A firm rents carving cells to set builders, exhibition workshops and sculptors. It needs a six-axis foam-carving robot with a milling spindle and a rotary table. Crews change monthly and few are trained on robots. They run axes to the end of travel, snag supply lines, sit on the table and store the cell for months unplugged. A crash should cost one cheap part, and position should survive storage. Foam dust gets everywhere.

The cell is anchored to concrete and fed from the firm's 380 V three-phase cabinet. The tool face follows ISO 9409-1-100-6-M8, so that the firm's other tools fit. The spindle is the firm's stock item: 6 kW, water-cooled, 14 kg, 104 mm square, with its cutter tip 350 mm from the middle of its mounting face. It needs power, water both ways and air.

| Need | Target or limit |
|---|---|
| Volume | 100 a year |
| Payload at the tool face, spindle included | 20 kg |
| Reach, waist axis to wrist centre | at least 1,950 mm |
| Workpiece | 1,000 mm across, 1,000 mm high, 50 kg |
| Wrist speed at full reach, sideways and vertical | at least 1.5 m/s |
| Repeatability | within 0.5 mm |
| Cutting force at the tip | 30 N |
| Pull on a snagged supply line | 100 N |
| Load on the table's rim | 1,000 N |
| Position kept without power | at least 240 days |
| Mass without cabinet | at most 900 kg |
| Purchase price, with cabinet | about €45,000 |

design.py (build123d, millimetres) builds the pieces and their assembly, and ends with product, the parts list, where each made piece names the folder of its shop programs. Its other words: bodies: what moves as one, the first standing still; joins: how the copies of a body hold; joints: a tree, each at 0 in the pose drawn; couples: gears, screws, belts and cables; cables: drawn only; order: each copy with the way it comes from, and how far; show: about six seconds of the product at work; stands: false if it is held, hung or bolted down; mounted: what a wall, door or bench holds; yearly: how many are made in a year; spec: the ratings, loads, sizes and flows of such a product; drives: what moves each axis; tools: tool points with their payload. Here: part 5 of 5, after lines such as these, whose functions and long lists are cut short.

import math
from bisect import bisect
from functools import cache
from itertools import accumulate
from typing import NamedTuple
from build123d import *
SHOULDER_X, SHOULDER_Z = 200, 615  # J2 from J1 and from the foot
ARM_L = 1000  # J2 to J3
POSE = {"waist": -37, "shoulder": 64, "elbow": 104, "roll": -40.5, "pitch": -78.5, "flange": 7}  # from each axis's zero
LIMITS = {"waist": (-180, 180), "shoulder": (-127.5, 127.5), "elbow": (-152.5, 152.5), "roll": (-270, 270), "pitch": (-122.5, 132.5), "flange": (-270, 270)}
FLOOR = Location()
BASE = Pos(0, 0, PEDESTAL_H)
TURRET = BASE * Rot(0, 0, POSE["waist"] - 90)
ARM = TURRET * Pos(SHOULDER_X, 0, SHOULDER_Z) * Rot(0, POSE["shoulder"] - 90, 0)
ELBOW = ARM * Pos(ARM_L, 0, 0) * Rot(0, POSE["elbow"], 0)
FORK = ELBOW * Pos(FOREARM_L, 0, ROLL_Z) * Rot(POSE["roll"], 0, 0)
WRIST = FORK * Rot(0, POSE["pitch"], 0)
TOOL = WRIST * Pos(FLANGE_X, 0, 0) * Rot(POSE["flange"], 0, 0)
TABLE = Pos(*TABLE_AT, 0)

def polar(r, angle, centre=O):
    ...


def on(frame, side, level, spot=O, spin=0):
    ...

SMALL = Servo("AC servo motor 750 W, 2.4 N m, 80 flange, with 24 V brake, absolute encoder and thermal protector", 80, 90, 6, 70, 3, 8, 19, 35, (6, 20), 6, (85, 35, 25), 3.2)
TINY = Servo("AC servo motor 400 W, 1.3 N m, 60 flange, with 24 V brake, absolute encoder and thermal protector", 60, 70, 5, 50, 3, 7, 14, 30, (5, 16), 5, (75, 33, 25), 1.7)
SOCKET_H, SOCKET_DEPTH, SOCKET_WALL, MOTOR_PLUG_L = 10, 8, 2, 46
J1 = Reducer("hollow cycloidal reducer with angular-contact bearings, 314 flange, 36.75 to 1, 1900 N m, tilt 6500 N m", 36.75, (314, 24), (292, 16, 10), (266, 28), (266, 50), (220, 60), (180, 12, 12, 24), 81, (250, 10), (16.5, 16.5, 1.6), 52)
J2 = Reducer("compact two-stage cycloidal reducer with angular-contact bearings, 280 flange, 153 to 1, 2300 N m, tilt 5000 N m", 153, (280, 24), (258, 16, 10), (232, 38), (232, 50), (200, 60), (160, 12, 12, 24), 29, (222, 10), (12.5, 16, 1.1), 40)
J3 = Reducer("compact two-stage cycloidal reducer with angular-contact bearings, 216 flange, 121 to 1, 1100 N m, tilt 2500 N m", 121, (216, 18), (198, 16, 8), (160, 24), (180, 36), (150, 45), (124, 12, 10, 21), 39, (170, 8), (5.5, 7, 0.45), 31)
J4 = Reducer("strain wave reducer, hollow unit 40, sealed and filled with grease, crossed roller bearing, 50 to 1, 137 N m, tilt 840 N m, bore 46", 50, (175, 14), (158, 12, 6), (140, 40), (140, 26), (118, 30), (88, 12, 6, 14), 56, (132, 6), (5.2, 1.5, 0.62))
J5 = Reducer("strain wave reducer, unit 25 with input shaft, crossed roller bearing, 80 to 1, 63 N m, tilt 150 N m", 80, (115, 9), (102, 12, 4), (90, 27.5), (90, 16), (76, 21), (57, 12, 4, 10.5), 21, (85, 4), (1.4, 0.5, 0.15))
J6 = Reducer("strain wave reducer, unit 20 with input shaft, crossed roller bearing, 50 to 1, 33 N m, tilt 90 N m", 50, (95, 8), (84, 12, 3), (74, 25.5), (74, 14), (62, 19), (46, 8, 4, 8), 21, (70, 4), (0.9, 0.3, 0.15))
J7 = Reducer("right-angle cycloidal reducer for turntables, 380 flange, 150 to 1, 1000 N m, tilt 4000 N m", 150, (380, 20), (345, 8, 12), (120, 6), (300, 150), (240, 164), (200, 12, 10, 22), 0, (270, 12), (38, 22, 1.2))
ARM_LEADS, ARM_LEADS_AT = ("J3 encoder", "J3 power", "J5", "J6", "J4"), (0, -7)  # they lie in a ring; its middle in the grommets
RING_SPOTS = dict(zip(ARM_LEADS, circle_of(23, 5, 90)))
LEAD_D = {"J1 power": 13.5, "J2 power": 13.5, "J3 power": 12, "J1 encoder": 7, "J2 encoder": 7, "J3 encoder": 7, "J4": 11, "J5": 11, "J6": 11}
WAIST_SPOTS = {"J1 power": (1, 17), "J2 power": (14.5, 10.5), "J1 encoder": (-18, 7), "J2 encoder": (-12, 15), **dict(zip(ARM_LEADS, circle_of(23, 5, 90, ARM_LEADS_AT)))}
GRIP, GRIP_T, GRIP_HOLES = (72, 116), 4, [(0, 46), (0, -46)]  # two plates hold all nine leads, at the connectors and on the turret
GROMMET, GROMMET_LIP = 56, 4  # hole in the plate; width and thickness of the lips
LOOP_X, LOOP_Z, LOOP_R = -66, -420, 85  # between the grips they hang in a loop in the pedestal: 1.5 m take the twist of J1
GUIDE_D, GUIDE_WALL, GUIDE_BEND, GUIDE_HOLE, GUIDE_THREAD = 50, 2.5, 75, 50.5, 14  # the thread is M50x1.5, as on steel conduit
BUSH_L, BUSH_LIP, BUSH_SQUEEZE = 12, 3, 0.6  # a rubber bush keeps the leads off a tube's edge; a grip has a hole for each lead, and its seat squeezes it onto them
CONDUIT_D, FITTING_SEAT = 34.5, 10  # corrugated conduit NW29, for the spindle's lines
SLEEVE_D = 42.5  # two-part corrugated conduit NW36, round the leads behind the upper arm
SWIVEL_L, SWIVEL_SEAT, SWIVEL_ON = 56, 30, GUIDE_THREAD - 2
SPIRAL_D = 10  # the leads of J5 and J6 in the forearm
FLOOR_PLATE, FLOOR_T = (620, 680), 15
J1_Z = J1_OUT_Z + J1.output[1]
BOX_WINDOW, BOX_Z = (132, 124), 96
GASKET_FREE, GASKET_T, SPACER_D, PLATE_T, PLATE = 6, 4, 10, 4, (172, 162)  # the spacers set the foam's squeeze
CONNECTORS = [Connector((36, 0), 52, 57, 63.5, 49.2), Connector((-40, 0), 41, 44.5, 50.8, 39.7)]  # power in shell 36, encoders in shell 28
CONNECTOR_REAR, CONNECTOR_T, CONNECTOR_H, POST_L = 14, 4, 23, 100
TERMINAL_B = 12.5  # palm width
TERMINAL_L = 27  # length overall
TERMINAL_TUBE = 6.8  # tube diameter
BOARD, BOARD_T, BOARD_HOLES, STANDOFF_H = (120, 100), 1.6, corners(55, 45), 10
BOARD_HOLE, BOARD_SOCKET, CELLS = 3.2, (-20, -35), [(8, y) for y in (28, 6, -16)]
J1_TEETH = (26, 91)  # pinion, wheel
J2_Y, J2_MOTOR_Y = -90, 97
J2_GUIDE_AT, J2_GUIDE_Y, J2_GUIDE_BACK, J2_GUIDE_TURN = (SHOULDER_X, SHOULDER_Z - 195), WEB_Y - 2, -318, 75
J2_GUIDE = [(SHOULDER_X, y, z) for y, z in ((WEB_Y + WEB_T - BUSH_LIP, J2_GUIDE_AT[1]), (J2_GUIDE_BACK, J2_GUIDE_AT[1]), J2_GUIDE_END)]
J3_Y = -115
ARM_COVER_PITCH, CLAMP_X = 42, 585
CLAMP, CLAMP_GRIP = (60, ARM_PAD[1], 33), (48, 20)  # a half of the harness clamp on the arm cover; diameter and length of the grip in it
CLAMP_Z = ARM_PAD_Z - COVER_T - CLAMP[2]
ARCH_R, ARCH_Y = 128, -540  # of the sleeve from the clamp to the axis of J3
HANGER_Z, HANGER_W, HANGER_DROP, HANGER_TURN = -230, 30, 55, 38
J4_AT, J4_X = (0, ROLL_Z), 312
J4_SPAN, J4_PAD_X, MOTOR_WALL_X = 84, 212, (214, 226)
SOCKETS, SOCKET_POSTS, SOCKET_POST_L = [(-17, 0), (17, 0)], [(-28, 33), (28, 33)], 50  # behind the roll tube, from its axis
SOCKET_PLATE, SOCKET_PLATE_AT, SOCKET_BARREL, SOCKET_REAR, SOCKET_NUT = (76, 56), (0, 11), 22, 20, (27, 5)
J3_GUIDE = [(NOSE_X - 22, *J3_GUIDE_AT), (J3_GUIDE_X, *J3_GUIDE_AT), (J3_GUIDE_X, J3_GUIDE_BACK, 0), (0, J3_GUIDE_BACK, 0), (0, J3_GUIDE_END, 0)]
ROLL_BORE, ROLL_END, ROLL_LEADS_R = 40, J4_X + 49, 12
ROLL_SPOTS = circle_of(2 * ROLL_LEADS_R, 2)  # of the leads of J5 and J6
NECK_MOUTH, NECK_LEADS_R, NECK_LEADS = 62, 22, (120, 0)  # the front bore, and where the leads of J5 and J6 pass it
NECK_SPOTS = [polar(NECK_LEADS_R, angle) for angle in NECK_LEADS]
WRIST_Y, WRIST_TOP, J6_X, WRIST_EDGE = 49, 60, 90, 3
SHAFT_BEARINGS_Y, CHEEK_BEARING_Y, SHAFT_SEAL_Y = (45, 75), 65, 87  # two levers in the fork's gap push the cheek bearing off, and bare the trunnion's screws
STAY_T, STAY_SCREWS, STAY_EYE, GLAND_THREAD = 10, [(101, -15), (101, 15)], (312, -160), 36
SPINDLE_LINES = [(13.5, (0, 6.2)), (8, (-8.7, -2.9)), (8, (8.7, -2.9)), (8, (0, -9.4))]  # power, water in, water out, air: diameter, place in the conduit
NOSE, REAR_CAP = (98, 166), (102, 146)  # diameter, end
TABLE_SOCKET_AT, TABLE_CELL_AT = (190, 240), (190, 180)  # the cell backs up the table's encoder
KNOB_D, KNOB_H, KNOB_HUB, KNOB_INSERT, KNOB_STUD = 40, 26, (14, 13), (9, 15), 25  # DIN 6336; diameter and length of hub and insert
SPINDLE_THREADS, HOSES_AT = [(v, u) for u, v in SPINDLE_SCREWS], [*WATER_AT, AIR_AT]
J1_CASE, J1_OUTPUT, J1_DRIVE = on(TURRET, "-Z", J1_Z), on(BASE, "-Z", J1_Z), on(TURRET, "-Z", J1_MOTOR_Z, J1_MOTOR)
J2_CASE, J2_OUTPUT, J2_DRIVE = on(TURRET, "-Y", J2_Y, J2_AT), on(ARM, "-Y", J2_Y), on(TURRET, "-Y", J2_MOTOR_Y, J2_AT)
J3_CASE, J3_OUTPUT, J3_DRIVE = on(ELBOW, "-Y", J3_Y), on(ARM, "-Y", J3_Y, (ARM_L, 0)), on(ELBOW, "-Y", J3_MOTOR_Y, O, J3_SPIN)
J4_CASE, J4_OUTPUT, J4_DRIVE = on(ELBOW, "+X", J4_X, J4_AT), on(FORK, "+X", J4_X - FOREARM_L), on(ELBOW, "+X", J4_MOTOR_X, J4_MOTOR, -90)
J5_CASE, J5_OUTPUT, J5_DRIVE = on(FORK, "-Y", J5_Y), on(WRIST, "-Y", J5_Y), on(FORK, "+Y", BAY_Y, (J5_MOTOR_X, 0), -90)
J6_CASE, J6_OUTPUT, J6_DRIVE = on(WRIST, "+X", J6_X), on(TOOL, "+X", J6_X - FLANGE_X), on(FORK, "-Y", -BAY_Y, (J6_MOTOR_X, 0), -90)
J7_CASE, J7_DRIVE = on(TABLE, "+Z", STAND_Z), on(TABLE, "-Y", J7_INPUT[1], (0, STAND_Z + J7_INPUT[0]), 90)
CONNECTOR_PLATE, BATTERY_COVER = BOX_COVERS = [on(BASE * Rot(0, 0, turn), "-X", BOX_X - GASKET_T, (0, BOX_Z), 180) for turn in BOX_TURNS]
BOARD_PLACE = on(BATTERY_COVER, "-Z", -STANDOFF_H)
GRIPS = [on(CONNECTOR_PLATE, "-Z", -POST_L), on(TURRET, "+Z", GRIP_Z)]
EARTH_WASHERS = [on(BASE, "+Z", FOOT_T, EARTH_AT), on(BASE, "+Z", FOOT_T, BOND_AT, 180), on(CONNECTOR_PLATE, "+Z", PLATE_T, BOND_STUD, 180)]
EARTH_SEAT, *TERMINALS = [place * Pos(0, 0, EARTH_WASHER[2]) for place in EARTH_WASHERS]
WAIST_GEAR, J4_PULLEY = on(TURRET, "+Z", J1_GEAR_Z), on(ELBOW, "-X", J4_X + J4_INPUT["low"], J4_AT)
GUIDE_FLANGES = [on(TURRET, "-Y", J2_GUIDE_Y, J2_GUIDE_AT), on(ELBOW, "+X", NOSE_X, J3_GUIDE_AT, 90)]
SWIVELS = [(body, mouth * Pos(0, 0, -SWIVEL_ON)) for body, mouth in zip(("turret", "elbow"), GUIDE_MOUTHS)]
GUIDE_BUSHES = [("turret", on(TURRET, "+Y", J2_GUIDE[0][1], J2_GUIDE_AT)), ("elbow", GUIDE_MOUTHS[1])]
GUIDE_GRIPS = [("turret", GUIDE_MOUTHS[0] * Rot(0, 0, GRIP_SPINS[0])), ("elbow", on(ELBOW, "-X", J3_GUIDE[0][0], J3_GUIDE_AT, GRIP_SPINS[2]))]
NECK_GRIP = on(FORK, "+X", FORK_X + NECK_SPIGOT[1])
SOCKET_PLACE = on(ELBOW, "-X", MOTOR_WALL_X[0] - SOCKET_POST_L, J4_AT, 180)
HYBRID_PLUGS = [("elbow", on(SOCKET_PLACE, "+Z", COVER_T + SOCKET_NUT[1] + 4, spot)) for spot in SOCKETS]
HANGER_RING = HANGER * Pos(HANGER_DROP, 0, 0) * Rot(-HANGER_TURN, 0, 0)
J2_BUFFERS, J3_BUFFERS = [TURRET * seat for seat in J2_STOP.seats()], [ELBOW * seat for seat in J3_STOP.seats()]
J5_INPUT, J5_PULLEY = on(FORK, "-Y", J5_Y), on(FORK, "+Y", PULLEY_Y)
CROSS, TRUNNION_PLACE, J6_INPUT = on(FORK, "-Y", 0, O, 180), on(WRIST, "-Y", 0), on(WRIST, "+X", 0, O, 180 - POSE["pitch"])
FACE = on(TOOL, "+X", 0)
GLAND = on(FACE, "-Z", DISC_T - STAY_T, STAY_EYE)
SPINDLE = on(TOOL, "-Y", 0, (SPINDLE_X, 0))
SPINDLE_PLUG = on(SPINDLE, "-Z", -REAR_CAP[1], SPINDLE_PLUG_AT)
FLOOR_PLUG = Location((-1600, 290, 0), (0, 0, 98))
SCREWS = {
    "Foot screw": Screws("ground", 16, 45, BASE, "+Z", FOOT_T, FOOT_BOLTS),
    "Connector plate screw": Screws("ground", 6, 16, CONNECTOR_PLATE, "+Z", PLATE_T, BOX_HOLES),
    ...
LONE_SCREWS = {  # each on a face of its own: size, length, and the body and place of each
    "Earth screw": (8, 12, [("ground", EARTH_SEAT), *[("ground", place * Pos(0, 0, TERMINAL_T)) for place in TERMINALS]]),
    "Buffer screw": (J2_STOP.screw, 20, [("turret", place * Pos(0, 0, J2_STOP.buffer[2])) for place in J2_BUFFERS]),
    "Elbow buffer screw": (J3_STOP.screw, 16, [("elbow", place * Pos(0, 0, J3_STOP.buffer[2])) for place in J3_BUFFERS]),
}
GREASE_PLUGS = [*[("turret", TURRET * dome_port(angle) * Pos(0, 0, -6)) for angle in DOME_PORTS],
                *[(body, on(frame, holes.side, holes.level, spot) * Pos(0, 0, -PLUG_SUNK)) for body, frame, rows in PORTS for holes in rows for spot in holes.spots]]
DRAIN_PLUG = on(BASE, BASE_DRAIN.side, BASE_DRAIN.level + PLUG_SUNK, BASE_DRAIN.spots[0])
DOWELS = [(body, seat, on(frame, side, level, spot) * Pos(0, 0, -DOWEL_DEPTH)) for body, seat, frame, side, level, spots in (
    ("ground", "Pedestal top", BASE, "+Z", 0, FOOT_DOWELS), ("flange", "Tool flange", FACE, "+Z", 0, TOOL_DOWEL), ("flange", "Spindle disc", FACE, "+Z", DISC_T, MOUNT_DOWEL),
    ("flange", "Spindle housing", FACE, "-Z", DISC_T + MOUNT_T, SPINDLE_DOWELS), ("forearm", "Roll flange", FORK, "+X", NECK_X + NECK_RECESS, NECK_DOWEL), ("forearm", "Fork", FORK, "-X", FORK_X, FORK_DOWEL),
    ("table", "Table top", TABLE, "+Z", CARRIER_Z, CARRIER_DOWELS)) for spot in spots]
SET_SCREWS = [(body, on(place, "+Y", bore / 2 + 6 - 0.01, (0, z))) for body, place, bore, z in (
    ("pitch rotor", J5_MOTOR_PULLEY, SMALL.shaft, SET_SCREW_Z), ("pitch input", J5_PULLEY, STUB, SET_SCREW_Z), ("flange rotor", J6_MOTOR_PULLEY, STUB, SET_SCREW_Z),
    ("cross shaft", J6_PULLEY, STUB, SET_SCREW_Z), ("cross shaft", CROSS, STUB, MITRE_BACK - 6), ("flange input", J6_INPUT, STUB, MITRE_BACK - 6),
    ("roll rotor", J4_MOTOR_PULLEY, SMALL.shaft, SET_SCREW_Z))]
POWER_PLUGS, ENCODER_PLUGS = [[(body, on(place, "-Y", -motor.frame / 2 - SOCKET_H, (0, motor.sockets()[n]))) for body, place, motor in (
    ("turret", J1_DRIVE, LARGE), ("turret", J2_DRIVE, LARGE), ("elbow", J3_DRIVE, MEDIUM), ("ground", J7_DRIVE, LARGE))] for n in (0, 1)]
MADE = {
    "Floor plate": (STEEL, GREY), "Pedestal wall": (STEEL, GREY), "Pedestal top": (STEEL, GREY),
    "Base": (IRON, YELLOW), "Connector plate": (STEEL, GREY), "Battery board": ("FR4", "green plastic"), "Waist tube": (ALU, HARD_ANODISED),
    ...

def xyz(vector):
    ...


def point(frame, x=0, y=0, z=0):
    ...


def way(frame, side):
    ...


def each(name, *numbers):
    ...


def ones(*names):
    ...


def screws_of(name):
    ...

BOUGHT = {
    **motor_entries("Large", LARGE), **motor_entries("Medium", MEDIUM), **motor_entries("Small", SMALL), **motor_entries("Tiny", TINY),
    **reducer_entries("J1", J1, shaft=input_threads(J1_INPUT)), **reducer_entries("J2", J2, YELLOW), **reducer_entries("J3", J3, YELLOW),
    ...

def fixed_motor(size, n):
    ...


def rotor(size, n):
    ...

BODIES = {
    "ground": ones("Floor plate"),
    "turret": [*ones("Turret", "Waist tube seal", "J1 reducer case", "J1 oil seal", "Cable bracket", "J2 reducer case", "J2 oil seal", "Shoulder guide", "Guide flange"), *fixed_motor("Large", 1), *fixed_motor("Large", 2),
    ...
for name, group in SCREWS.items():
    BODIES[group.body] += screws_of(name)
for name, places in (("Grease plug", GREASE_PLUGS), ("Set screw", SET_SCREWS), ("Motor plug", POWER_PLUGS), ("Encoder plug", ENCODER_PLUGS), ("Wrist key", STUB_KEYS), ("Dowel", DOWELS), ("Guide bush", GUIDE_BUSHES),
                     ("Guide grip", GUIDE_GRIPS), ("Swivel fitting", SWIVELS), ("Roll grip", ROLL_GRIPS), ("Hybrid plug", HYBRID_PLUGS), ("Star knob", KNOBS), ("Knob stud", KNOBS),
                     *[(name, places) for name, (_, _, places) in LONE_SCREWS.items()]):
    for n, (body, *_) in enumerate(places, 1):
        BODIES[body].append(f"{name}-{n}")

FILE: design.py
JOINS = [
    # MAG welds
    *[[wall, other, "weld"] for wall in each("Pedestal wall", 1, 2) for other in ones("Floor plate", "Pedestal top")], [*each("Pedestal wall", 1, 2), "weld"],
    *[["Stand tube-1", other, "weld"] for other in ones("Stand foot", "Stand head")],
    ["Shoulder guide-1", "Guide flange-1", "weld"], ["Elbow guide-1", "Guide flange-2", "weld"], ["Boom-1", "Boom foot-1", "weld"],
    *[[f"Guide {kind}-{n}", f"{tube} guide-1", "press"] for n, tube in enumerate(("Shoulder", "Elbow"), 1) for kind in ("bush", "grip")],
    *[[grip, "Roll tube-1", "press"] for grip in each("Roll grip", 1, 2)], ["Neck grip-1", "Neck-1", "press"], ["Boom cap-1", "Boom-1", "press"],
    ["Conduit hanger-1", "Boom-1", "clamp"], ["Clamp grip-1", "Harness clamp-2", "clamp"],
    *[[f"Dowel-{n}", f"{seat}-1", "press"] for n, (_, seat, _) in enumerate(DOWELS, 1)],
    *[[f"Harness grommet-{n}", f"Grip plate-{n}", "snap"] for n in (1, 2)],
    *[[f"J{n} oil seal-1", f"J{n} reducer case-1", "press"] for n in range(1, 8)],
    *[[*ones(*pair), "press"] for pair in (("Waist tube seal", "Turret"), ("Roll tube", "Elbow housing"), ("Roll ring seal", "Roll ring"), ("Roll tube seal", "Roll flange"),
                                           ("Shaft seal", "Trunnion"), ("Cheek bearing inner", "Trunnion"))],
    *[[f"Shaft bearing {ring}-{n}", seat, "press"] for n in (1, 2) for ring, seat in (("inner", "Cross shaft-1"), ("outer", "Trunnion-1"))],
    ["Trunnion circlip-1", "Trunnion-1", "snap"], ["Shaft circlip-1", "Cross shaft-1", "snap"],
    ["Cutter-1", "Collet-1", "clamp"], *[[nut, "Carrier board-1", "press"] for nut in each("Tee nut", 1, 2, 3, 4)],
]


def hinge(name, parent, body, frame, side):
    joint = {"name": name, "type": "hinge", "on": parent, "moves": body, "at": point(frame), "axis": way(frame, side)}
    return {**joint, "range": [end - POSE[name] for end in LIMITS[name]]} if name in LIMITS else joint


# The controller keeps the arm off the floor, the table and itself, and the wrist within 1,950 mm of the waist axis while cutting. The buffers of J2 and J3 stand a degree or so beyond the ends of their ranges.
JOINTS = [
    hinge("waist", "ground", "turret", on(BASE, "+Z", J1_Z), "+Z"),
    hinge("shoulder", "turret", "upper arm", ARM * Pos(0, J2_Y, 0), "+Y"),
    hinge("elbow", "upper arm", "elbow", ELBOW * Pos(0, J3_Y, 0), "+Y"),
    hinge("roll", "elbow", "forearm", J4_CASE, "+Z"),
    hinge("pitch", "forearm", "wrist", FORK, "+Y"),
    hinge("flange", "wrist", "flange", J6_CASE, "+Z"),
    hinge("spindle", "flange", "spindle", SPINDLE, "+Z"),
    hinge("table", "ground", "table", J7_CASE * Pos(0, 0, J7.body[1]), "+Z"),
    *[hinge(body, parent, body, frame, side) for body, parent, frame, side in (
        ("waist gear", "turret", WAIST_GEAR, "+Z"), ("waist rotor", "turret", J1_DRIVE, "-Z"), ("shoulder rotor", "turret", J2_DRIVE, "-Z"), ("elbow rotor", "elbow", J3_DRIVE, "-Z"),
        ("roll input", "elbow", J4_PULLEY, "-Z"), ("roll rotor", "elbow", J4_DRIVE, "+Z"), ("pitch input", "forearm", J5_INPUT, "-Z"), ("pitch rotor", "forearm", J5_DRIVE, "+Z"),
        ("flange input", "wrist", J6_INPUT * Pos(0, 0, J6_X), "+Z"), ("cross shaft", "wrist", CROSS * Pos(0, 0, SHAFT_BEARINGS_Y[1]), "-Z"), ("flange rotor", "forearm", J6_DRIVE, "-Z"), ("table rotor", "ground", J7_DRIVE, "+Z"))],
]


def reduced(follower, joint, axis, ratio):
    return {"follows": follower, "drive": joint, "ratio": ratio, "between": ones(f"{axis} reducer input", f"{axis} reducer output"), "unit": True}


COUPLES = [
    reduced("waist gear", "waist", "J1", -J1.ratio), {"follows": "waist rotor", "drive": "waist gear", "ratio": -J1_TEETH[1] / J1_TEETH[0], "between": ones("Waist pinion", "Waist gear")},
    reduced("shoulder rotor", "shoulder", "J2", J2.ratio), reduced("elbow rotor", "elbow", "J3", -J3.ratio),
    reduced("roll input", "roll", "J4", -J4.ratio), {"follows": "roll rotor", "drive": "roll input", "between": ones("Roll motor pulley", "Roll pulley"), "belt": "Roll belt-1"},
    reduced("pitch input", "pitch", "J5", -J5.ratio), {"follows": "pitch rotor", "drive": "pitch input", "between": ones("Pitch motor pulley", "Pitch pulley"), "belt": "Pitch belt-1"},
    reduced("flange input", "flange", "J6", -J6.ratio), {"follows": "cross shaft", "drive": "flange input", "ratio": 1, "between": each("Mitre gear", 1, 2)},
    {"follows": "flange rotor", "drive": "cross shaft", "between": ones("Flange motor pulley", "Flange pulley"), "belt": "Flange belt-1"},
    reduced("table rotor", "table", "J7", J7.ratio),
]


def drive(joint, size, n, rated, peak, speed, **more):
    return {"joint": joint, "by": [f"{size} motor stator-{n}", f"{size} motor rotor-{n}"], "rated": rated, "peak": peak, "speed": speed, "brake": True, **more}


DRIVES = [
    drive("waist", "Large", 1, 1900, 4700, 104), drive("shoulder", "Large", 2, 2300, 5700, 104), drive("elbow", "Medium", 1, 1100, 2700, 138),
    drive("roll", "Small", 1, 137, 400, 300), drive("pitch", "Small", 2, 63, 137, 223), drive("flange", "Tiny", 1, 33, 73, 333, **{"with": "pitch"}),
    drive("table", "Large", 3, 1000, 2500, 90),
    {"joint": "spindle", "by": ones("Spindle housing", "Spindle shaft"), "rated": 3.2, "peak": 4.8, "speed": 144000, "brake": False},
]


# ---------------------------------------------------------------- order of assembly
def put(copies, frame, side, travel):
    return {"put": copies, "from": way(frame, side), "travel": travel}


def put_along(copies, frame, *moves):
    return {"put": copies, "path": [xyz((frame * Pos(*move)).position - frame.position) for move in moves]}


def fasten(name, beyond=10):
    group = SCREWS[name]
    return put(screws_of(name), group.frame, group.side, group.length + beyond)


def fasten_from_side(name):
    """For screws that something overhangs: each is laid in from outside."""
    group = SCREWS[name]
    return [put_along([copy], on(group.frame, group.side, 0), (0, 0, group.length + 2), (3 * u, 3 * v, 0)) for copy, (u, v) in zip(screws_of(name), group.spots)]


def screw_in(name, places, *numbers, travel=14):
    return [put(each(name, n), places[n - 1][-1], "+Z", travel) for n in numbers]


def fasten_lone(name, *numbers):
    return screw_in(name, LONE_SCREWS[name][2], *numbers, travel=55)


def plug_in(n):
    return screw_in("Motor plug", POWER_PLUGS, n) + screw_in("Encoder plug", ENCODER_PLUGS, n)


def close_box(n, group):
    cover = BOX_COVERS[n - 1]
    return [put(each("Connector gasket", n), cover, "+Z", 20), put(each("Gasket spacer", *range(4 * n - 3, 4 * n + 1)), cover, "+Z", 20), put([group], cover, "+Z", POST_L + 30)]


def built(name, first, *steps):
    return {"group": name, "steps": [{"put": first}, *steps]}


def unit(axis):
    return ones(f"{axis} reducer case", f"{axis} reducer output")


def motor_group(name, size, n, place, *steps):
    return built(name, [*fixed_motor(size, n), rotor(size, n)[0]], put(rotor(size, n)[1:], place, "+X", 15), *steps)


def reducer_group(axis, place, *steps, shaft=True):
    return built(axis, unit(axis) + ones(f"{axis} reducer input") * shaft, put(ones(f"{axis} oil seal"), place, "+Z", 40), *steps)


ORDER = [
    {"put": ones("Floor plate")}, put(each("Pedestal wall", 1), FLOOR, "+Z", 50), put(each("Pedestal wall", 2), FLOOR, "+Y", 50), put(ones("Pedestal top"), FLOOR, "+Z", 50),
    built("stand", ones("Stand foot"), put(ones("Stand tube"), FLOOR, "+Z", 30), put(ones("Stand head"), FLOOR, "+Z", 30)),
    put(["@stand"], FLOOR, "+Z", 30), put(each("Floor anchor", 5, 6, 7, 8), FLOOR, "+Z", 50), put(ones("Table socket", "Table cell"), FLOOR, "+Z", 30), fasten("Table socket screw"),
    reducer_group("J7", J7_CASE, shaft=False), put(["@J7"], FLOOR, "+Z", 30), fasten("J7 case screw"),
    motor_group("table motor", "Large", 3, J7_DRIVE, put(ones("J7 reducer input"), J7_DRIVE, "+Z", 60), fasten("J7 input screw")),
    put(["@table motor"], J7_DRIVE, "-Z", 220), fasten("J7 motor screw"), *plug_in(4),
    put(ones("Table top"), FLOOR, "+Z", 30), fasten("Table screw"), *screw_in("Dowel", DOWELS, 9, 10),
    built("blank", ones("Carrier board"), put(each("Tee nut", 1, 2, 3, 4), FLOOR, "+Z", 20), put(ones("Foam blank"), FLOOR, "+Z", 20)),
    put(["@blank"], FLOOR, "+Z", 30),
    *[put([f"Star knob-{n}", f"Knob stud-{n}"], FLOOR, "-Z", KNOB_STUD + 5) for n in (1, 2, 3, 4)],
    put(each("Floor anchor", 1, 2, 3, 4), FLOOR, "+Z", 50), put(each("Dowel", 1, 2), FLOOR, "+Z", 30),
    reducer_group("J1", J1_CASE, put(ones("Waist gear"), FLOOR, "+Z", 30), fasten("Waist gear screw")),
    built("column", ones("Base"), put(ones("Drain plug"), DRAIN_PLUG, "+Z", 20), put(ones("Waist tube O-ring"), FLOOR, "+Z", 40), put(ones("Waist tube", "J1 output O-ring"), FLOOR, "+Z", 200)),
    built("waist", ones("Turret"), put(ones("Waist tube seal", "J1 case O-ring"), FLOOR, "-Z", 160), put(["@J1"], FLOOR, "-Z", 150), fasten("J1 case screw"),
          put(["@column"], FLOOR, "-Z", 200), fasten("J1 output screw")),
    put(["@waist"], FLOOR, "+Z", 50), *fasten_from_side("Foot screw"), *screw_in("Grease plug", GREASE_PLUGS, 1, 2, 3),
    *[built(f"grip {n}", each("Grip plate", n), put(each("Harness grommet", n), place, "+Z", 20)) for n, place in enumerate(GRIPS, 1)], put(["@grip 2"], FLOOR, "+Z", 30), fasten("Turret grip screw"),
    built("connectors", ones("Connector plate"), put(ones("Base connector", "Encoder connector"), CONNECTOR_PLATE, "+Z", 30), fasten("Connector screw"),
          put(each("Grip post", 1, 2), CONNECTOR_PLATE, "-Z", 10), fasten("Post screw"), put(["@grip 1"], CONNECTOR_PLATE, "-Z", 20), fasten("Base grip screw")),
    built("battery", ones("Battery cover"), put(each("Standoff", 1, 2, 3, 4), BATTERY_COVER, "-Z", 10), put(ones("Battery board"), BATTERY_COVER, "-Z", 20), fasten("Board screw")),
    *close_box(1, "@connectors"), fasten("Connector plate screw"), *close_box(2, "@battery"), fasten("Battery cover screw"),
    *[put(each(name, n), place, "+Z", 10) for name, places in (("Earth washer", EARTH_WASHERS), ("Ring terminal", TERMINALS)) for n, place in enumerate(places, 1)],
    *fasten_lone("Earth screw", 1, 2, 3),
    motor_group("waist motor", "Large", 1, J1_DRIVE, put(ones("Waist pinion"), J1_DRIVE, "+Z", 60), put(ones("Waist pinion washer"), J1_DRIVE, "+Z", 10), fasten("Waist pinion screw")),
    put(each("Large motor O-ring", 1), FLOOR, "+Z", 20), put(["@waist motor"], FLOOR, "+Z", 420), fasten("J1 motor screw"),
    put(ones("Cable bracket"), FLOOR, "+Z", 30), fasten("Bracket screw"),
    *[put(each("Stop buffer", n), place, "+Z", 20) for n, place in enumerate(J2_BUFFERS, 1)], *fasten_lone("Buffer screw", 1, 2),
    reducer_group("J2", J2_CASE, shaft=False),
    put(ones("Large case O-ring"), TURRET, "-Y", 40), put(["@J2"], TURRET, "-Y", 60), fasten("J2 case screw"),
    built("arm", ones("Upper arm"), put(ones("J2 output O-ring", "J3 output O-ring"), ARM, "+Y", 20), *screw_in("Grease plug", GREASE_PLUGS, 4, 5)),
    put(["@arm"], ARM, "-Y", 60), fasten("J2 output screw"),
    motor_group("shoulder motor", "Large", 2, J2_DRIVE, put(ones("J2 reducer input"), J2_DRIVE, "+Z", 60), fasten("J2 input screw")),
    put(each("Large motor O-ring", 2), TURRET, "+Y", 20), put(["@shoulder motor"], TURRET, "+Y", 220), fasten("J2 motor screw"), *plug_in(1), *plug_in(2),
    reducer_group("J4", J4_CASE, put(ones("Roll pulley"), J4_CASE, "-Z", 20), fasten("Roll pulley screw")),
    built("ring", ones("Roll ring"), put(ones("Roll ring seal"), J4_CASE, "+Z", 20)),
    motor_group("roll motor", "Small", 1, J4_DRIVE, put(ones("Roll motor plate"), J4_DRIVE, "+Z", 40), fasten("J4 motor screw"), put(ones("Roll motor pulley"), J4_DRIVE, "+Z", 30), *screw_in("Set screw", SET_SCREWS, 7)),
    built("sockets", ones("Socket plate"), put(each("Hybrid socket", 1, 2), SOCKET_PLACE, "-Z", 20), put(each("Socket nut", 1, 2), SOCKET_PLACE, "+Z", 20)),
    motor_group("elbow motor", "Medium", 1, J3_DRIVE, put(ones("J3 reducer input"), J3_DRIVE, "+Z", 60), fasten("J3 input screw")),
    built("elbow drive", ones("Elbow motor adapter"), *screw_in("Grease plug", GREASE_PLUGS, 6),
          put(ones("J3 motor O-ring"), ELBOW, "+Y", 10), put(["@elbow motor"], ELBOW, "+Y", 100), fasten("J3 motor screw"), put(ones("J3 case O-ring"), ELBOW, "-Y", 10)),
    reducer_group("J3", J3_CASE, shaft=False),
    built("elbow", ones("Elbow housing"), put(ones("Roll tube", "J4 case O-ring"), ELBOW, "+X", 100), put(["@J4"], ELBOW, "+X", 130), put(["@ring"], ELBOW, "+X", 60), fasten("J4 ring screw"),
          put(ones("Roll flange"), ELBOW, "+X", 40), fasten("J4 output screw"), put(ones("Roll tube seal"), ELBOW, "+X", 50), *screw_in("Dowel", DOWELS, 7),
          put(each("Roll grip", 2), ELBOW, "+X", 50), put_along(each("Roll grip", 1), ELBOW, (-20, 0, 0), (0, 0, 70), (-200, 0, 0)), put(each("Socket post", 1, 2), ELBOW, "-X", 220),
          put_along(["@sockets"], ELBOW, (-25, 0, 0), (0, 0, 70), (-170, 0, 0)), fasten("Socket plate screw", 150), put(["@roll motor"], ELBOW, "-X", 240), fasten("J4 plate screw", 200),
          {"put": ones("Roll belt"), "in_place": "wound"},  # it lies in its chamber before the pulleys come, is led onto them through the window and tightened at the slots
          put(["@elbow drive"], ELBOW, "-Y", 300), put(["@J3"], ELBOW, "-Y", 50), fasten("J3 case screw"),
          *[put(each("Elbow buffer", n), place, "+Z", 20) for n, place in enumerate(J3_BUFFERS, 1)], *fasten_lone("Elbow buffer screw", 1, 2)),
    put(["@elbow"], ARM, "+Y", 60), fasten("J3 output screw"), *[put_along(each(name, 3), J3_DRIVE, (0, -SOCKET_DEPTH, 0), (0, 0, -160)) for name in ("Motor plug", "Encoder plug")],
    put(ones("Shoulder hub cover", "Elbow hub cover", "Arm cover"), ARM, "-Y", 20), fasten("Shoulder cover screw"), fasten("Elbow cover screw"), fasten("Arm cover screw"),
    *[step for n, (name, travel) in enumerate((("Shoulder", 330), ("Elbow", 170)), 1) for step in (
        built(f"{name} guide", ones(f"{name} guide"), put(each("Guide flange", n), GUIDE_FLANGES[n - 1], "-Z", 60), *screw_in("Guide bush", GUIDE_BUSHES, n), *screw_in("Guide grip", GUIDE_GRIPS, n),
              *screw_in("Swivel fitting", SWIVELS, n, travel=20)),
        put([f"@{name} guide"], GUIDE_FLANGES[n - 1], "+Z", 60), fasten(f"{name} guide screw", travel))],
    *[put([copy], ARM, "-Y", 40) for copy in ("Harness clamp-1", "Clamp grip-1", "Harness clamp-2")], fasten("Clamp screw"),
    *[put_along(each("Hybrid plug", n), ELBOW, (-10, 0, 0), (0, x - 60, 0), (55, 0, 0), (0, -70, 0)) for n, (x, _) in enumerate(SOCKETS, 1)],  # through the window
    put(ones("Window cover"), ELBOW, "-Y", 10), fasten("Window screw"), put(ones("Drum cover"), ELBOW, "+Y", 20), fasten("Drum screw"), put(ones("Rear cover"), ELBOW, "-X", 30), fasten("Rear cover screw"),
    built("boom", ones("Boom"), put(ones("Boom foot"), ELBOW, "+X", 20), put(ones("Conduit hanger"), ELBOW, "-Z", 50), put(ones("Boom cap"), ELBOW, "-Z", 20)),
    put(["@boom"], ELBOW, "-X", 60), fasten("Boom screw", 40),
    put(ones("Neck"), FORK, "+X", 40), *fasten_from_side("Neck screw"), put(ones("Neck grip"), FORK, "+X", 20),
    reducer_group("J5", J5_CASE, put(each("Wrist key", 1), J5_INPUT, "+X", 15)),
    reducer_group("J6", J6_CASE, put(each("Mitre shim", 2), J6_INPUT, "-Z", 30), put(each("Wrist key", 4), J6_INPUT, "+X", 15), put(each("Mitre gear", 2), J6_INPUT, "-Z", 30), *screw_in("Set screw", SET_SCREWS, 6)),
    built("mitre shaft", ones("Cross shaft"), put(["Shaft bearing inner-1", "Shaft bearing outer-1"], CROSS, "+Z", 80), put(each("Mitre shim", 1), CROSS, "-Z", 30), put(each("Wrist key", 2), CROSS, "+X", 15),
          put(each("Mitre gear", 1), CROSS, "-Z", 30), *screw_in("Set screw", SET_SCREWS, 5)),
    built("cartridge", ones("Trunnion"), put(["@mitre shaft"], CROSS, "-Z", 80), put(["Shaft bearing inner-2", "Shaft bearing outer-2"], CROSS, "+Z", 50), put(ones("Shaft circlip"), CROSS, "+Z", 40),
          put(ones("Shaft seal"), CROSS, "+Z", 40), put(each("Wrist key", 3), CROSS, "+X", 15)),
    motor_group("pitch motor", "Small", 2, J5_DRIVE, put(ones("Pitch motor plate"), J5_DRIVE, "+Z", 40), fasten("J5 motor screw"), put(ones("Pitch motor pulley"), J5_DRIVE, "+Z", 30), *screw_in("Set screw", SET_SCREWS, 1)),
    motor_group("flange motor", "Tiny", 1, J6_DRIVE, put(ones("Flange motor plate"), J6_DRIVE, "+Z", 40), fasten("J6 motor screw"), put(ones("Flange motor pulley"), J6_DRIVE, "+Z", 30), *screw_in("Set screw", SET_SCREWS, 3)),
    built("fork", ones("Fork"), put_along(["@J5"], FORK, (0, -58, 0), (130, 0, 0)), fasten("J5 case screw"), put_along(ones("Wrist body"), FORK, (0, -6, 0), (150, 0, 0)), fasten("J5 output screw"),
          put(["@cartridge"], FORK, "-Y", 100), fasten("Trunnion screw"), put(["Cheek bearing inner-1", "Cheek bearing outer-1"], FORK, "-Y", 60), put(ones("Trunnion circlip"), FORK, "-Y", 50),
          # The J5 case screws are tightened only now, when the cheek bearing has lined the reducer up.
          put(["@J6"], WRIST, "+X", 100), fasten("J6 case screw"), *screw_in("Grease plug", GREASE_PLUGS, 7, 8), *screw_in("Dowel", DOWELS, 8),
          put(["@pitch motor"], FORK, "+Y", 180), fasten("J5 plate screw"), put(["@flange motor"], FORK, "-Y", 170), fasten("J6 plate screw"),
          put(ones("Pitch pulley"), FORK, "+Y", 30), put(ones("Flange pulley"), FORK, "-Y", 30), *screw_in("Set screw", SET_SCREWS, 2, 4),
          {"put": ones("Pitch belt", "Flange belt"), "in_place": "wound"}),  # each endless belt is looped over its motor pulley, goes on with the other pulley and is tightened at the slots
    put(["@fork"], FORK, "+X", 40), fasten("Fork screw"),
    put(ones("Hatch"), FORK, "+Z", 20), fasten("Hatch screw"), put(each("Side cover", 1), FORK, "+Y", 40), fasten("Right cover screw"), put(each("Side cover", 2), FORK, "-Y", 40), fasten("Left cover screw"),
    put(ones("Tool flange"), FACE, "+Z", 30), fasten("J6 output screw"), *screw_in("Dowel", DOWELS, 3), put(ones("Spindle disc"), FACE, "+Z", 30), fasten("Disc screw"),
    *screw_in("Dowel", DOWELS, 4), put(ones("Spindle plate"), FACE, "+Z", 20), fasten("Spindle plate screw"),
    built("spindle", ones("Spindle housing", "Spindle shaft"), *screw_in("Dowel", DOWELS, 5, 6), put(ones("Spindle plug", "Spindle plug nut"), SPINDLE, "-Z", 20), put(each("Hose fitting", 1, 2, 3), SPINDLE, "-Z", 20), put(ones("Air nozzle"), SPINDLE, "+Z", 60),
          put(ones("Collet"), SPINDLE, "+Z", 40), put(ones("Collet nut"), SPINDLE, "+Z", 30), put(ones("Cutter"), SPINDLE, "+Z", 50)),
    put(["@spindle"], FACE, "+Z", 30), fasten("Spindle screw"),  # driven with J6 turned a quarter, where they stand clear of the fork
    built("stay", ones("Conduit stay"), put(ones("Gland"), GLAND, "+Z", 20)), put(["@stay"], FACE, "-Z", 10), fasten("Stay screw"),
    put(ones("Spindle supply plug"), FLOOR, "+Z", 50),
]


# ---------------------------------------------------------------- cables
def via(body, frame, *spots):
    return [(body, (frame * Pos(*spot)).position) for spot in spots]


def run(radius, *stretches):
    """Body, place and heading along the corners of the stretches; each is rounded by radius, or as widely as the straights beside it allow."""
    bodies, spots = zip(*[corner for stretch in stretches for corner in stretch])
    legs = [b - a for a, b in zip(spots, spots[1:])]
    ways = [leg.normalized() for leg in legs]
    cuts = [0, *[math.tan(math.radians(a.get_angle(b)) / 2) for a, b in zip(ways, ways[1:])], 0]
    points = [(bodies[0], spots[0], ways[0])]
    for k, (before, after) in enumerate(zip(ways, ways[1:]), 1):
        cut = cuts[k] * min(radius, *[legs[j].length / (cuts[j] + cuts[j + 1] + 1e-6) for j in (k - 1, k)])
        crown = spots[k] + (after - before) * (cut / (2 + (after + before).length))
        points += [(bodies[k], spots[k] - before * cut, before), (bodies[k], crown, (before + after).normalized()), (bodies[k], spots[k] + after * cut, after)]
    return points + [(bodies[-1], spots[-1], ways[-1])]


def strand(middle, frame, spot):
    """A lead of a bundle: it starts beside the middle, at that spot of the frame's x and y, and keeps its place round the bends."""
    aside, ahead, points = (frame * Pos(*spot)).position - frame.position, middle[0][2], []
    for body, at, heading in middle:
        if (turn := ahead.get_angle(heading)) > 0.1:
            aside = aside.rotate(Axis((0, 0, 0), ahead.cross(heading)), turn)
        points, ahead = [*points, (body, at + aside, heading)], heading
    return points


def onward(points, length, radius, *stretches):
    """Lengthens a run: straight on by length, and then along the stretches."""
    body, at, heading = points[-1]
    return points + run(radius, [(body, at), (body, at + heading * length)], *stretches)


def cable(d, points, finish="black rubber"):
    kept = points[:1]
    for point in points[1:-1]:
        kept += [point] * all((point[1] - other[1]).length > 0.5 for other in (kept[-1], points[-1]))
    return {"d": d, "finish": finish, "through": [[body, xyz(at), xyz(heading)] for body, at, heading in kept + points[-1:]]}


def along(place, *levels):
    return via(*place, *[(0, 0, z) for z in levels])


def into(plug, lead_in):
    return along(plug, MOTOR_PLUG_L + lead_in, MOTOR_PLUG_L)


def off_terminal(*lengths):
    return [(TERMINAL_L - TERMINAL_B / 2 + length, 0, TERMINAL_TUBE / 2) for length in lengths]


GRIP_END, PIN_Z, PIN_LEAD = GRIP_T + GROMMET_LIP, PLATE_T - CONNECTOR_REAR, 19
ENCODER_PINS = {"J1 encoder": (-10, -4), "J2 encoder": (-5, -15), "J3 encoder": (8, -14)}
WAIST_LOOP = run(LOOP_R, along(("ground", GRIPS[0]), GRIP_END), via("ground", BASE, (LOOP_X, 0, BOX_Z), (LOOP_X, 0, -90), (-2 * LOOP_R, 0, -250), (-2 * LOOP_R, 0, LOOP_Z), (0, 0, LOOP_Z), (0, 0, LOOP_Z + LOOP_R + 1)))


def from_base(name):
    """From its connector through the first grip, round the loop in the pedestal, and up the waist tube through the second grip."""
    spot = WAIST_SPOTS[name]
    if name in ENCODER_PINS:
        at = Vector(CONNECTORS[1].at) + ENCODER_PINS[name]
        start = run(60, via("ground", CONNECTOR_PLATE, (at.X, at.Y, PIN_Z), (at.X, at.Y, PIN_Z - PIN_LEAD)), via("ground", GRIPS[0], *[(*spot, -GROMMET_LIP - z) for z in (PIN_LEAD, 0)]))
    else:
        start = strand(run(60, via("ground", CONNECTOR_PLATE, *[(*CONNECTORS[0].at, PIN_Z - z) for z in (0, PIN_LEAD + 5)]), along(("ground", GRIPS[0]), -GROMMET_LIP - PIN_LEAD - 5, -GROMMET_LIP)), GRIPS[0], spot)
    return [*start, *strand(WAIST_LOOP, GRIPS[0], spot), *run(0, via("turret", GRIPS[1], (*spot, -30), (*spot, GRIP_END)))]


def to_turret_motor(name, rise, *stretches):
    return cable(LEAD_D[name], onward(from_base(name), rise, 8 * LEAD_D[name], *stretches))


# The arm harness is gripped on the turret, at the shoulder guide's mouth, in the clamp on the upper arm and at the elbow guide's inner end.
# J2 bends the 800 mm between the second and third of these, never tighter than R130; J3 twists the 1.5 m between the third and fourth, by 100 degrees a metre.
SHOULDER_LOOP = run(160, along(SWIVELS[0], SWIVEL_SEAT, 435), via("upper arm", ARM, *[(x, CLAMP_Z, 0) for x in (480, CLAMP_X - CLAMP_GRIP[1] / 2)]))
ARCH = run(ARCH_R, via("upper arm", ARM, (CLAMP_X + CLAMP_GRIP[1] / 2, CLAMP_Z, 0), (ARM_L - 2 * ARCH_R, CLAMP_Z, 0), *[(x, ARCH_Y - ARCH_R, 0) for x in (ARM_L - 2 * ARCH_R, ARM_L)]), along(SWIVELS[1], SWIVEL_SEAT))

ARM_HARNESS = [*run(60, via("turret", GRIPS[1], *[(*ARM_LEADS_AT, z) for z in (GRIP_END, 125)]), via("turret", TURRET, (135, 85, 455), (SHOULDER_X, 45, J2_GUIDE_AT[1]), J2_GUIDE[0])),
               *run(GUIDE_BEND, via("turret", TURRET, *J2_GUIDE)), *SHOULDER_LOOP, *ARCH, *run(GUIDE_BEND, via("elbow", ELBOW, *J3_GUIDE[::-1]), along(GUIDE_GRIPS[1], BUSH_LIP))]


def up_the_arm(name, ahead, *stretches):
    """On through the shoulder guide, the loop, the arch and the elbow guide, to a plug in the elbow."""
    return cable(LEAD_D[name], onward(from_base(name) + strand(ARM_HARNESS, GRIPS[1], RING_SPOTS[name]), ahead, 8 * LEAD_D[name], *stretches))


# In the neck the leads of J5 and J6 are set as a double coil, 88 across, between two grips; J4 only winds it a little tighter or wider. Corners: x, radius
SPIRAL_TURNS, SPIRAL = 3, [(379, ROLL_LEADS_R), (401, 31), *[(423 + 4.8 * k, 39) for k in range(17)], (515, 30), (533, NECK_LEADS_R)]


def in_the_forearm(n, ahead, *stretches):
    """From its socket through the roll tube, the coil and the neck's grip."""
    axis, start, end = on(ELBOW, "+X", 0, J4_AT), 180 * n, (NECK_LEADS[n] + POSE["roll"]) % 360 + 360 * SPIRAL_TURNS
    coil = [via("elbow" if 2 * k < len(SPIRAL) else "forearm", axis, (*polar(r, start + (end - start) * k / (len(SPIRAL) - 1)), x)) for k, (x, r) in enumerate(SPIRAL)]
    lead = run(40, via("elbow", SOCKET_PLACE, *[(*SOCKETS[n], -SOCKET_REAR - z) for z in (0, 7)]), via("elbow", axis, *[(*ROLL_SPOTS[n], MOTOR_WALL_X[0] - BUSH_LIP - 7)]), *coil,
               via("forearm", NECK_GRIP, (*NECK_SPOTS[n], -BUSH_L)))
    return cable(SPIRAL_D, onward(lead, ahead, 40, *stretches))


FLOOR_COIL = [(-720, 420), (-590, 170), (-760, -60), (-1100, 150), (-1330, 480), (-1000, 730), (-620, 700), (-450, 520)]  # the slack that the arm draws on
HANGING = [(-436, -850, 1620), (-355, -680, 900), (-400, -660, 560), (-480, -850, 370), (-565, -1050, 490)]  # 2.2 m of conduit hang free between the hanger and the stay
SPINDLE_CONDUIT = run(200, via("ground", FLOOR_PLUG, (0, -25, 30), (0, -170, 30)), via("ground", FLOOR, (-1180, 350, 60), *[(*spot, CONDUIT_D / 2) for spot in FLOOR_COIL], (-388, 130, 150), (-350, -220, 510), (-326, -320, 850)),
                      via("elbow", FLOOR, (-387, -430, 1550)), along(("elbow", HANGER_RING), -190, -HANGER_W, HANGER_W, 180), via("elbow", FLOOR, *HANGING[:2]), via("flange", FLOOR, *HANGING[2:]), along(("flange", GLAND), 130, FITTING_SEAT))


def spindle_line(n, ahead, *end, finish="black plastic"):
    """From the supply plug through the conduit, the gland on the stay, and up to the spindle's rear."""
    d, spot = SPINDLE_LINES[n]
    return cable(d, onward(onward(strand(SPINDLE_CONDUIT[::-1], GLAND, spot)[::-1], FITTING_SEAT + STAY_T, 0), ahead, 8 * d, *end), finish)


# Supply, from the cabinet: 380 V three-phase, 25 A, through its isolator and the contactors of the stop circuit; 24 V, 10 A for the brakes; 5 V, 0.3 A from each drive for its encoder.
# J1, J2, J7: drives of 9 A (27 A peak), screened 4 x 2.5 mm2 + brake pair, d 13.5, and an encoder cable, d 7. J3: drive of 6 A (18 A peak), screened 4 x 1.5 mm2 + brake pair, d 12, and the same encoder cable.
# J4, J5: drives of 2.5 A (7.5 A peak); J6: 1.5 A (4.5 A peak); one hybrid cable each for motor, brake and encoder, 4 x 0.75 mm2 + four pairs, d 11; in the forearm 4 x 0.5 mm2 + four pairs, d 10.
# The pairs: brake and 5 V, 0.34 mm2 each; encoder data and back-up, 0.14 mm2 each.
# Power, brakes and earth come in at the Base connector, encoders at the Encoder connector, whose shell is smaller; the table's at the Table socket.
# The encoder cores of the hybrid cables branch off to the Encoder connector
# All leads are torsion cable. The harness comes made up and tested, and is drawn in from the base with its plugs first, one after the other: they pass every tube, and all grips, bushes and sleeves are split.
# The leads of the forearm are a harness of their own, from the Hybrid sockets in the elbow.
# The cabinet's breakers guard each drive. Every motor and the spindle are earthed by a core of their cable; the cabinet's earth lead of 6 mm2 goes under Earth screw-1,
# and a lead of 10 mm2 bonds the connector plate to the base.
# Encoder back-up: 3.6 V, 1 mA from three cells on the Battery board, each through its own fuse and diode, by two cores to the Encoder connector, and through the cabinet on to the table's encoder.
# The Table cell joins that line at the Table socket, through a fuse and diode of its own, and feeds the table's encoder when the cabinet is unplugged.
# Spindle: 7.5 kW inverter, 380 V, 13 A, screened 4 x 2.5 mm2 + thermistor pair, d 13.5; cooling water there and back, d 8; purge air, d 8; all from the Spindle supply plug, which goes into the cabinet, in the hanging conduit.
# No line of the spindle passes through the arm. With the conduit plugged in, the controller's limits for this tool are 90 degrees either way on J4, -122.5 to 0 on J5
# and 180 either way on J6; within them the conduit hangs clear of the cutter. An interlock lets J5 below -90 only with J6 within 30 either way, which keeps spindle and stay off the fork.
# The stop buttons on cabinet and pendant open the contactors of all drives and the inverter, and drop the 24 V of the brakes, which then close by their springs.
CABLES = [
    to_turret_motor("J1 power", 62, via("turret", TURRET, (-20, 170, 490), (-117, 215, 490)), into(POWER_PLUGS[0], 84)),
    to_turret_motor("J1 encoder", 82, via("turret", TURRET, (-28, 160, 510), (-117, 240, 510)), into(ENCODER_PLUGS[0], 109)),
    to_turret_motor("J2 power", 45, via("turret", TURRET, (60, 130, 470), (200, 195, 480), (200, 195, 390)), into(POWER_PLUGS[1], 94)),
    to_turret_motor("J2 encoder", 28, via("turret", TURRET, (20, 130, 450), (184, 225, 460), (184, 240, 400)), into(ENCODER_PLUGS[1], 84)),
    cable(SLEEVE_D, SHOULDER_LOOP, "#2a2a2c rubber"), cable(SLEEVE_D, ARCH, "#2a2a2c rubber"),
    up_the_arm("J3 power", 65, via("elbow", ELBOW, (150, 40, 54)), into(POWER_PLUGS[2], 56)),
    up_the_arm("J3 encoder", 24, via("elbow", ELBOW, (140, 54, 74)), into(ENCODER_PLUGS[2], 22)),
    up_the_arm("J4", 30, via("elbow", ELBOW, (106, -64, 142)), via("elbow", J4_DRIVE, *[(0, y - SMALL.frame / 2, SMALL.sockets()[1]) for y in (-42, 2)])),
    up_the_arm("J5", 33, via("elbow", ELBOW, (78, -12, 118)), into(HYBRID_PLUGS[0], 53)),
    up_the_arm("J6", 23, via("elbow", ELBOW, (104, -42, 68)), into(HYBRID_PLUGS[1], 61)),
    in_the_forearm(0, 26, via("forearm", FORK, (-372, -11, 39), (-322, -45, 39)), via("forearm", J5_DRIVE, (9, 2 - SMALL.frame / 2, SMALL.sockets()[1]))),
    in_the_forearm(1, 26, via("forearm", J6_DRIVE, *[(0, y - TINY.frame / 2, TINY.sockets()[1]) for y in (-10, 2)])),
    cable(3, run(25, via("ground", BOARD_PLACE, (*BOARD_SOCKET, BOARD_T), (*BOARD_SOCKET, 120)), via("ground", BASE, (40, 70, 20), (-60, 110, 20), (-110, 56, BOX_Z)),
                 via("ground", CONNECTOR_PLATE, (-56, 10, -50), *[(CONNECTORS[1].at[0] - 4, 8, z) for z in (-25, PIN_Z)])), "red plastic"),
    cable(6.5, run(25, via("ground", TERMINALS[0], *off_terminal(0, 75), (96, -60, 20)), via("ground", TERMINALS[1], *off_terminal(121, 0))), "#9aa82a plastic"),
    cable(CONDUIT_D, SPINDLE_CONDUIT),
    spindle_line(0, 92, along(("flange", SPINDLE_PLUG), 166, 66), finish="black rubber"),
    *[spindle_line(n, ahead, along(("flange", on(SPINDLE, "-Z", -REAR_CAP[1], spot)), back, 8)) for n, spot, ahead, back in zip((1, 2, 3), HOSES_AT, (36, 59, 34), (157, 175, 166))],
    *[cable(d, run(8 * d, via("ground", TABLE, *[(TABLE_SOCKET_AT[0] + x, TABLE_SOCKET_AT[1] + y, FLOOR_T + 28) for x in (34, 110)]), into(plugs[3], 169))) for d, y, plugs in ((13.5, -10, POWER_PLUGS), (7, 10, ENCODER_PLUGS))],
    cable(3, run(15, via("ground", TABLE, *[(u - x, v, FLOOR_T + 18) for (u, v), x in ((TABLE_CELL_AT, 34), (TABLE_CELL_AT, 64), (TABLE_SOCKET_AT, 64), (TABLE_SOCKET_AT, 34))])), "red plastic"),
]

CARVING = [((0, 0, 0, 0, 0, 0), 70, 0.9),  # the groove of the socle
           ((6.5, -3.5, 3, 16, 0.5, -2), 105, 0.6),
           ((4.5, -12, 8, 10.5, -4, 9), 160, 0.8),  # the shoulders
           ((1, -25.5, 13.5, 4.5, -12, 23.5), 225, 1),  # the head
           ((-2, -36, 11, 16.5, -5, 61.5), 290, 1),  # the crown, from above
           ((28, -24, 12, 55, 35, 10), 330, 0.9),  # away, and round to the socle again
           ((8.5, -3.5, 4.5, 17.5, 9.5, -2.5), 360, 0.7),
           ((0, 0, 0, 0, 0, 0), 360, 0.5)]

product = {
    "name": "Six-axis foam-carving robot with spindle and rotary table",
    "yearly": 100,
    "pieces": {**{name: {"folder": name.lower().replace(" ", "_"), "material": material, "finish": finish} for name, (material, finish) in MADE.items()}, **BOUGHT},
    "bodies": BODIES,
    "joins": JOINS,
    "joints": JOINTS,
    "couples": COUPLES,
    "drives": DRIVES,
    "tools": [{"on": "Tool flange-1", "at": point(TOOL), "payload_kg": 20}],  # the spindle and its mount are part of it
    "cables": CABLES,
    "order": ORDER,
    "show": [{"move": {**dict(zip(POSE, arm)), "table": table, "spindle": 720 * n}, "seconds": seconds} for n, (arm, table, seconds) in enumerate(CARVING, 1)],
    "stands": False,
    "mounted": [*ones("Floor plate", "Stand foot"), *each("Floor anchor", *range(1, 9))],
    "spec": {"grams": 742000},
}
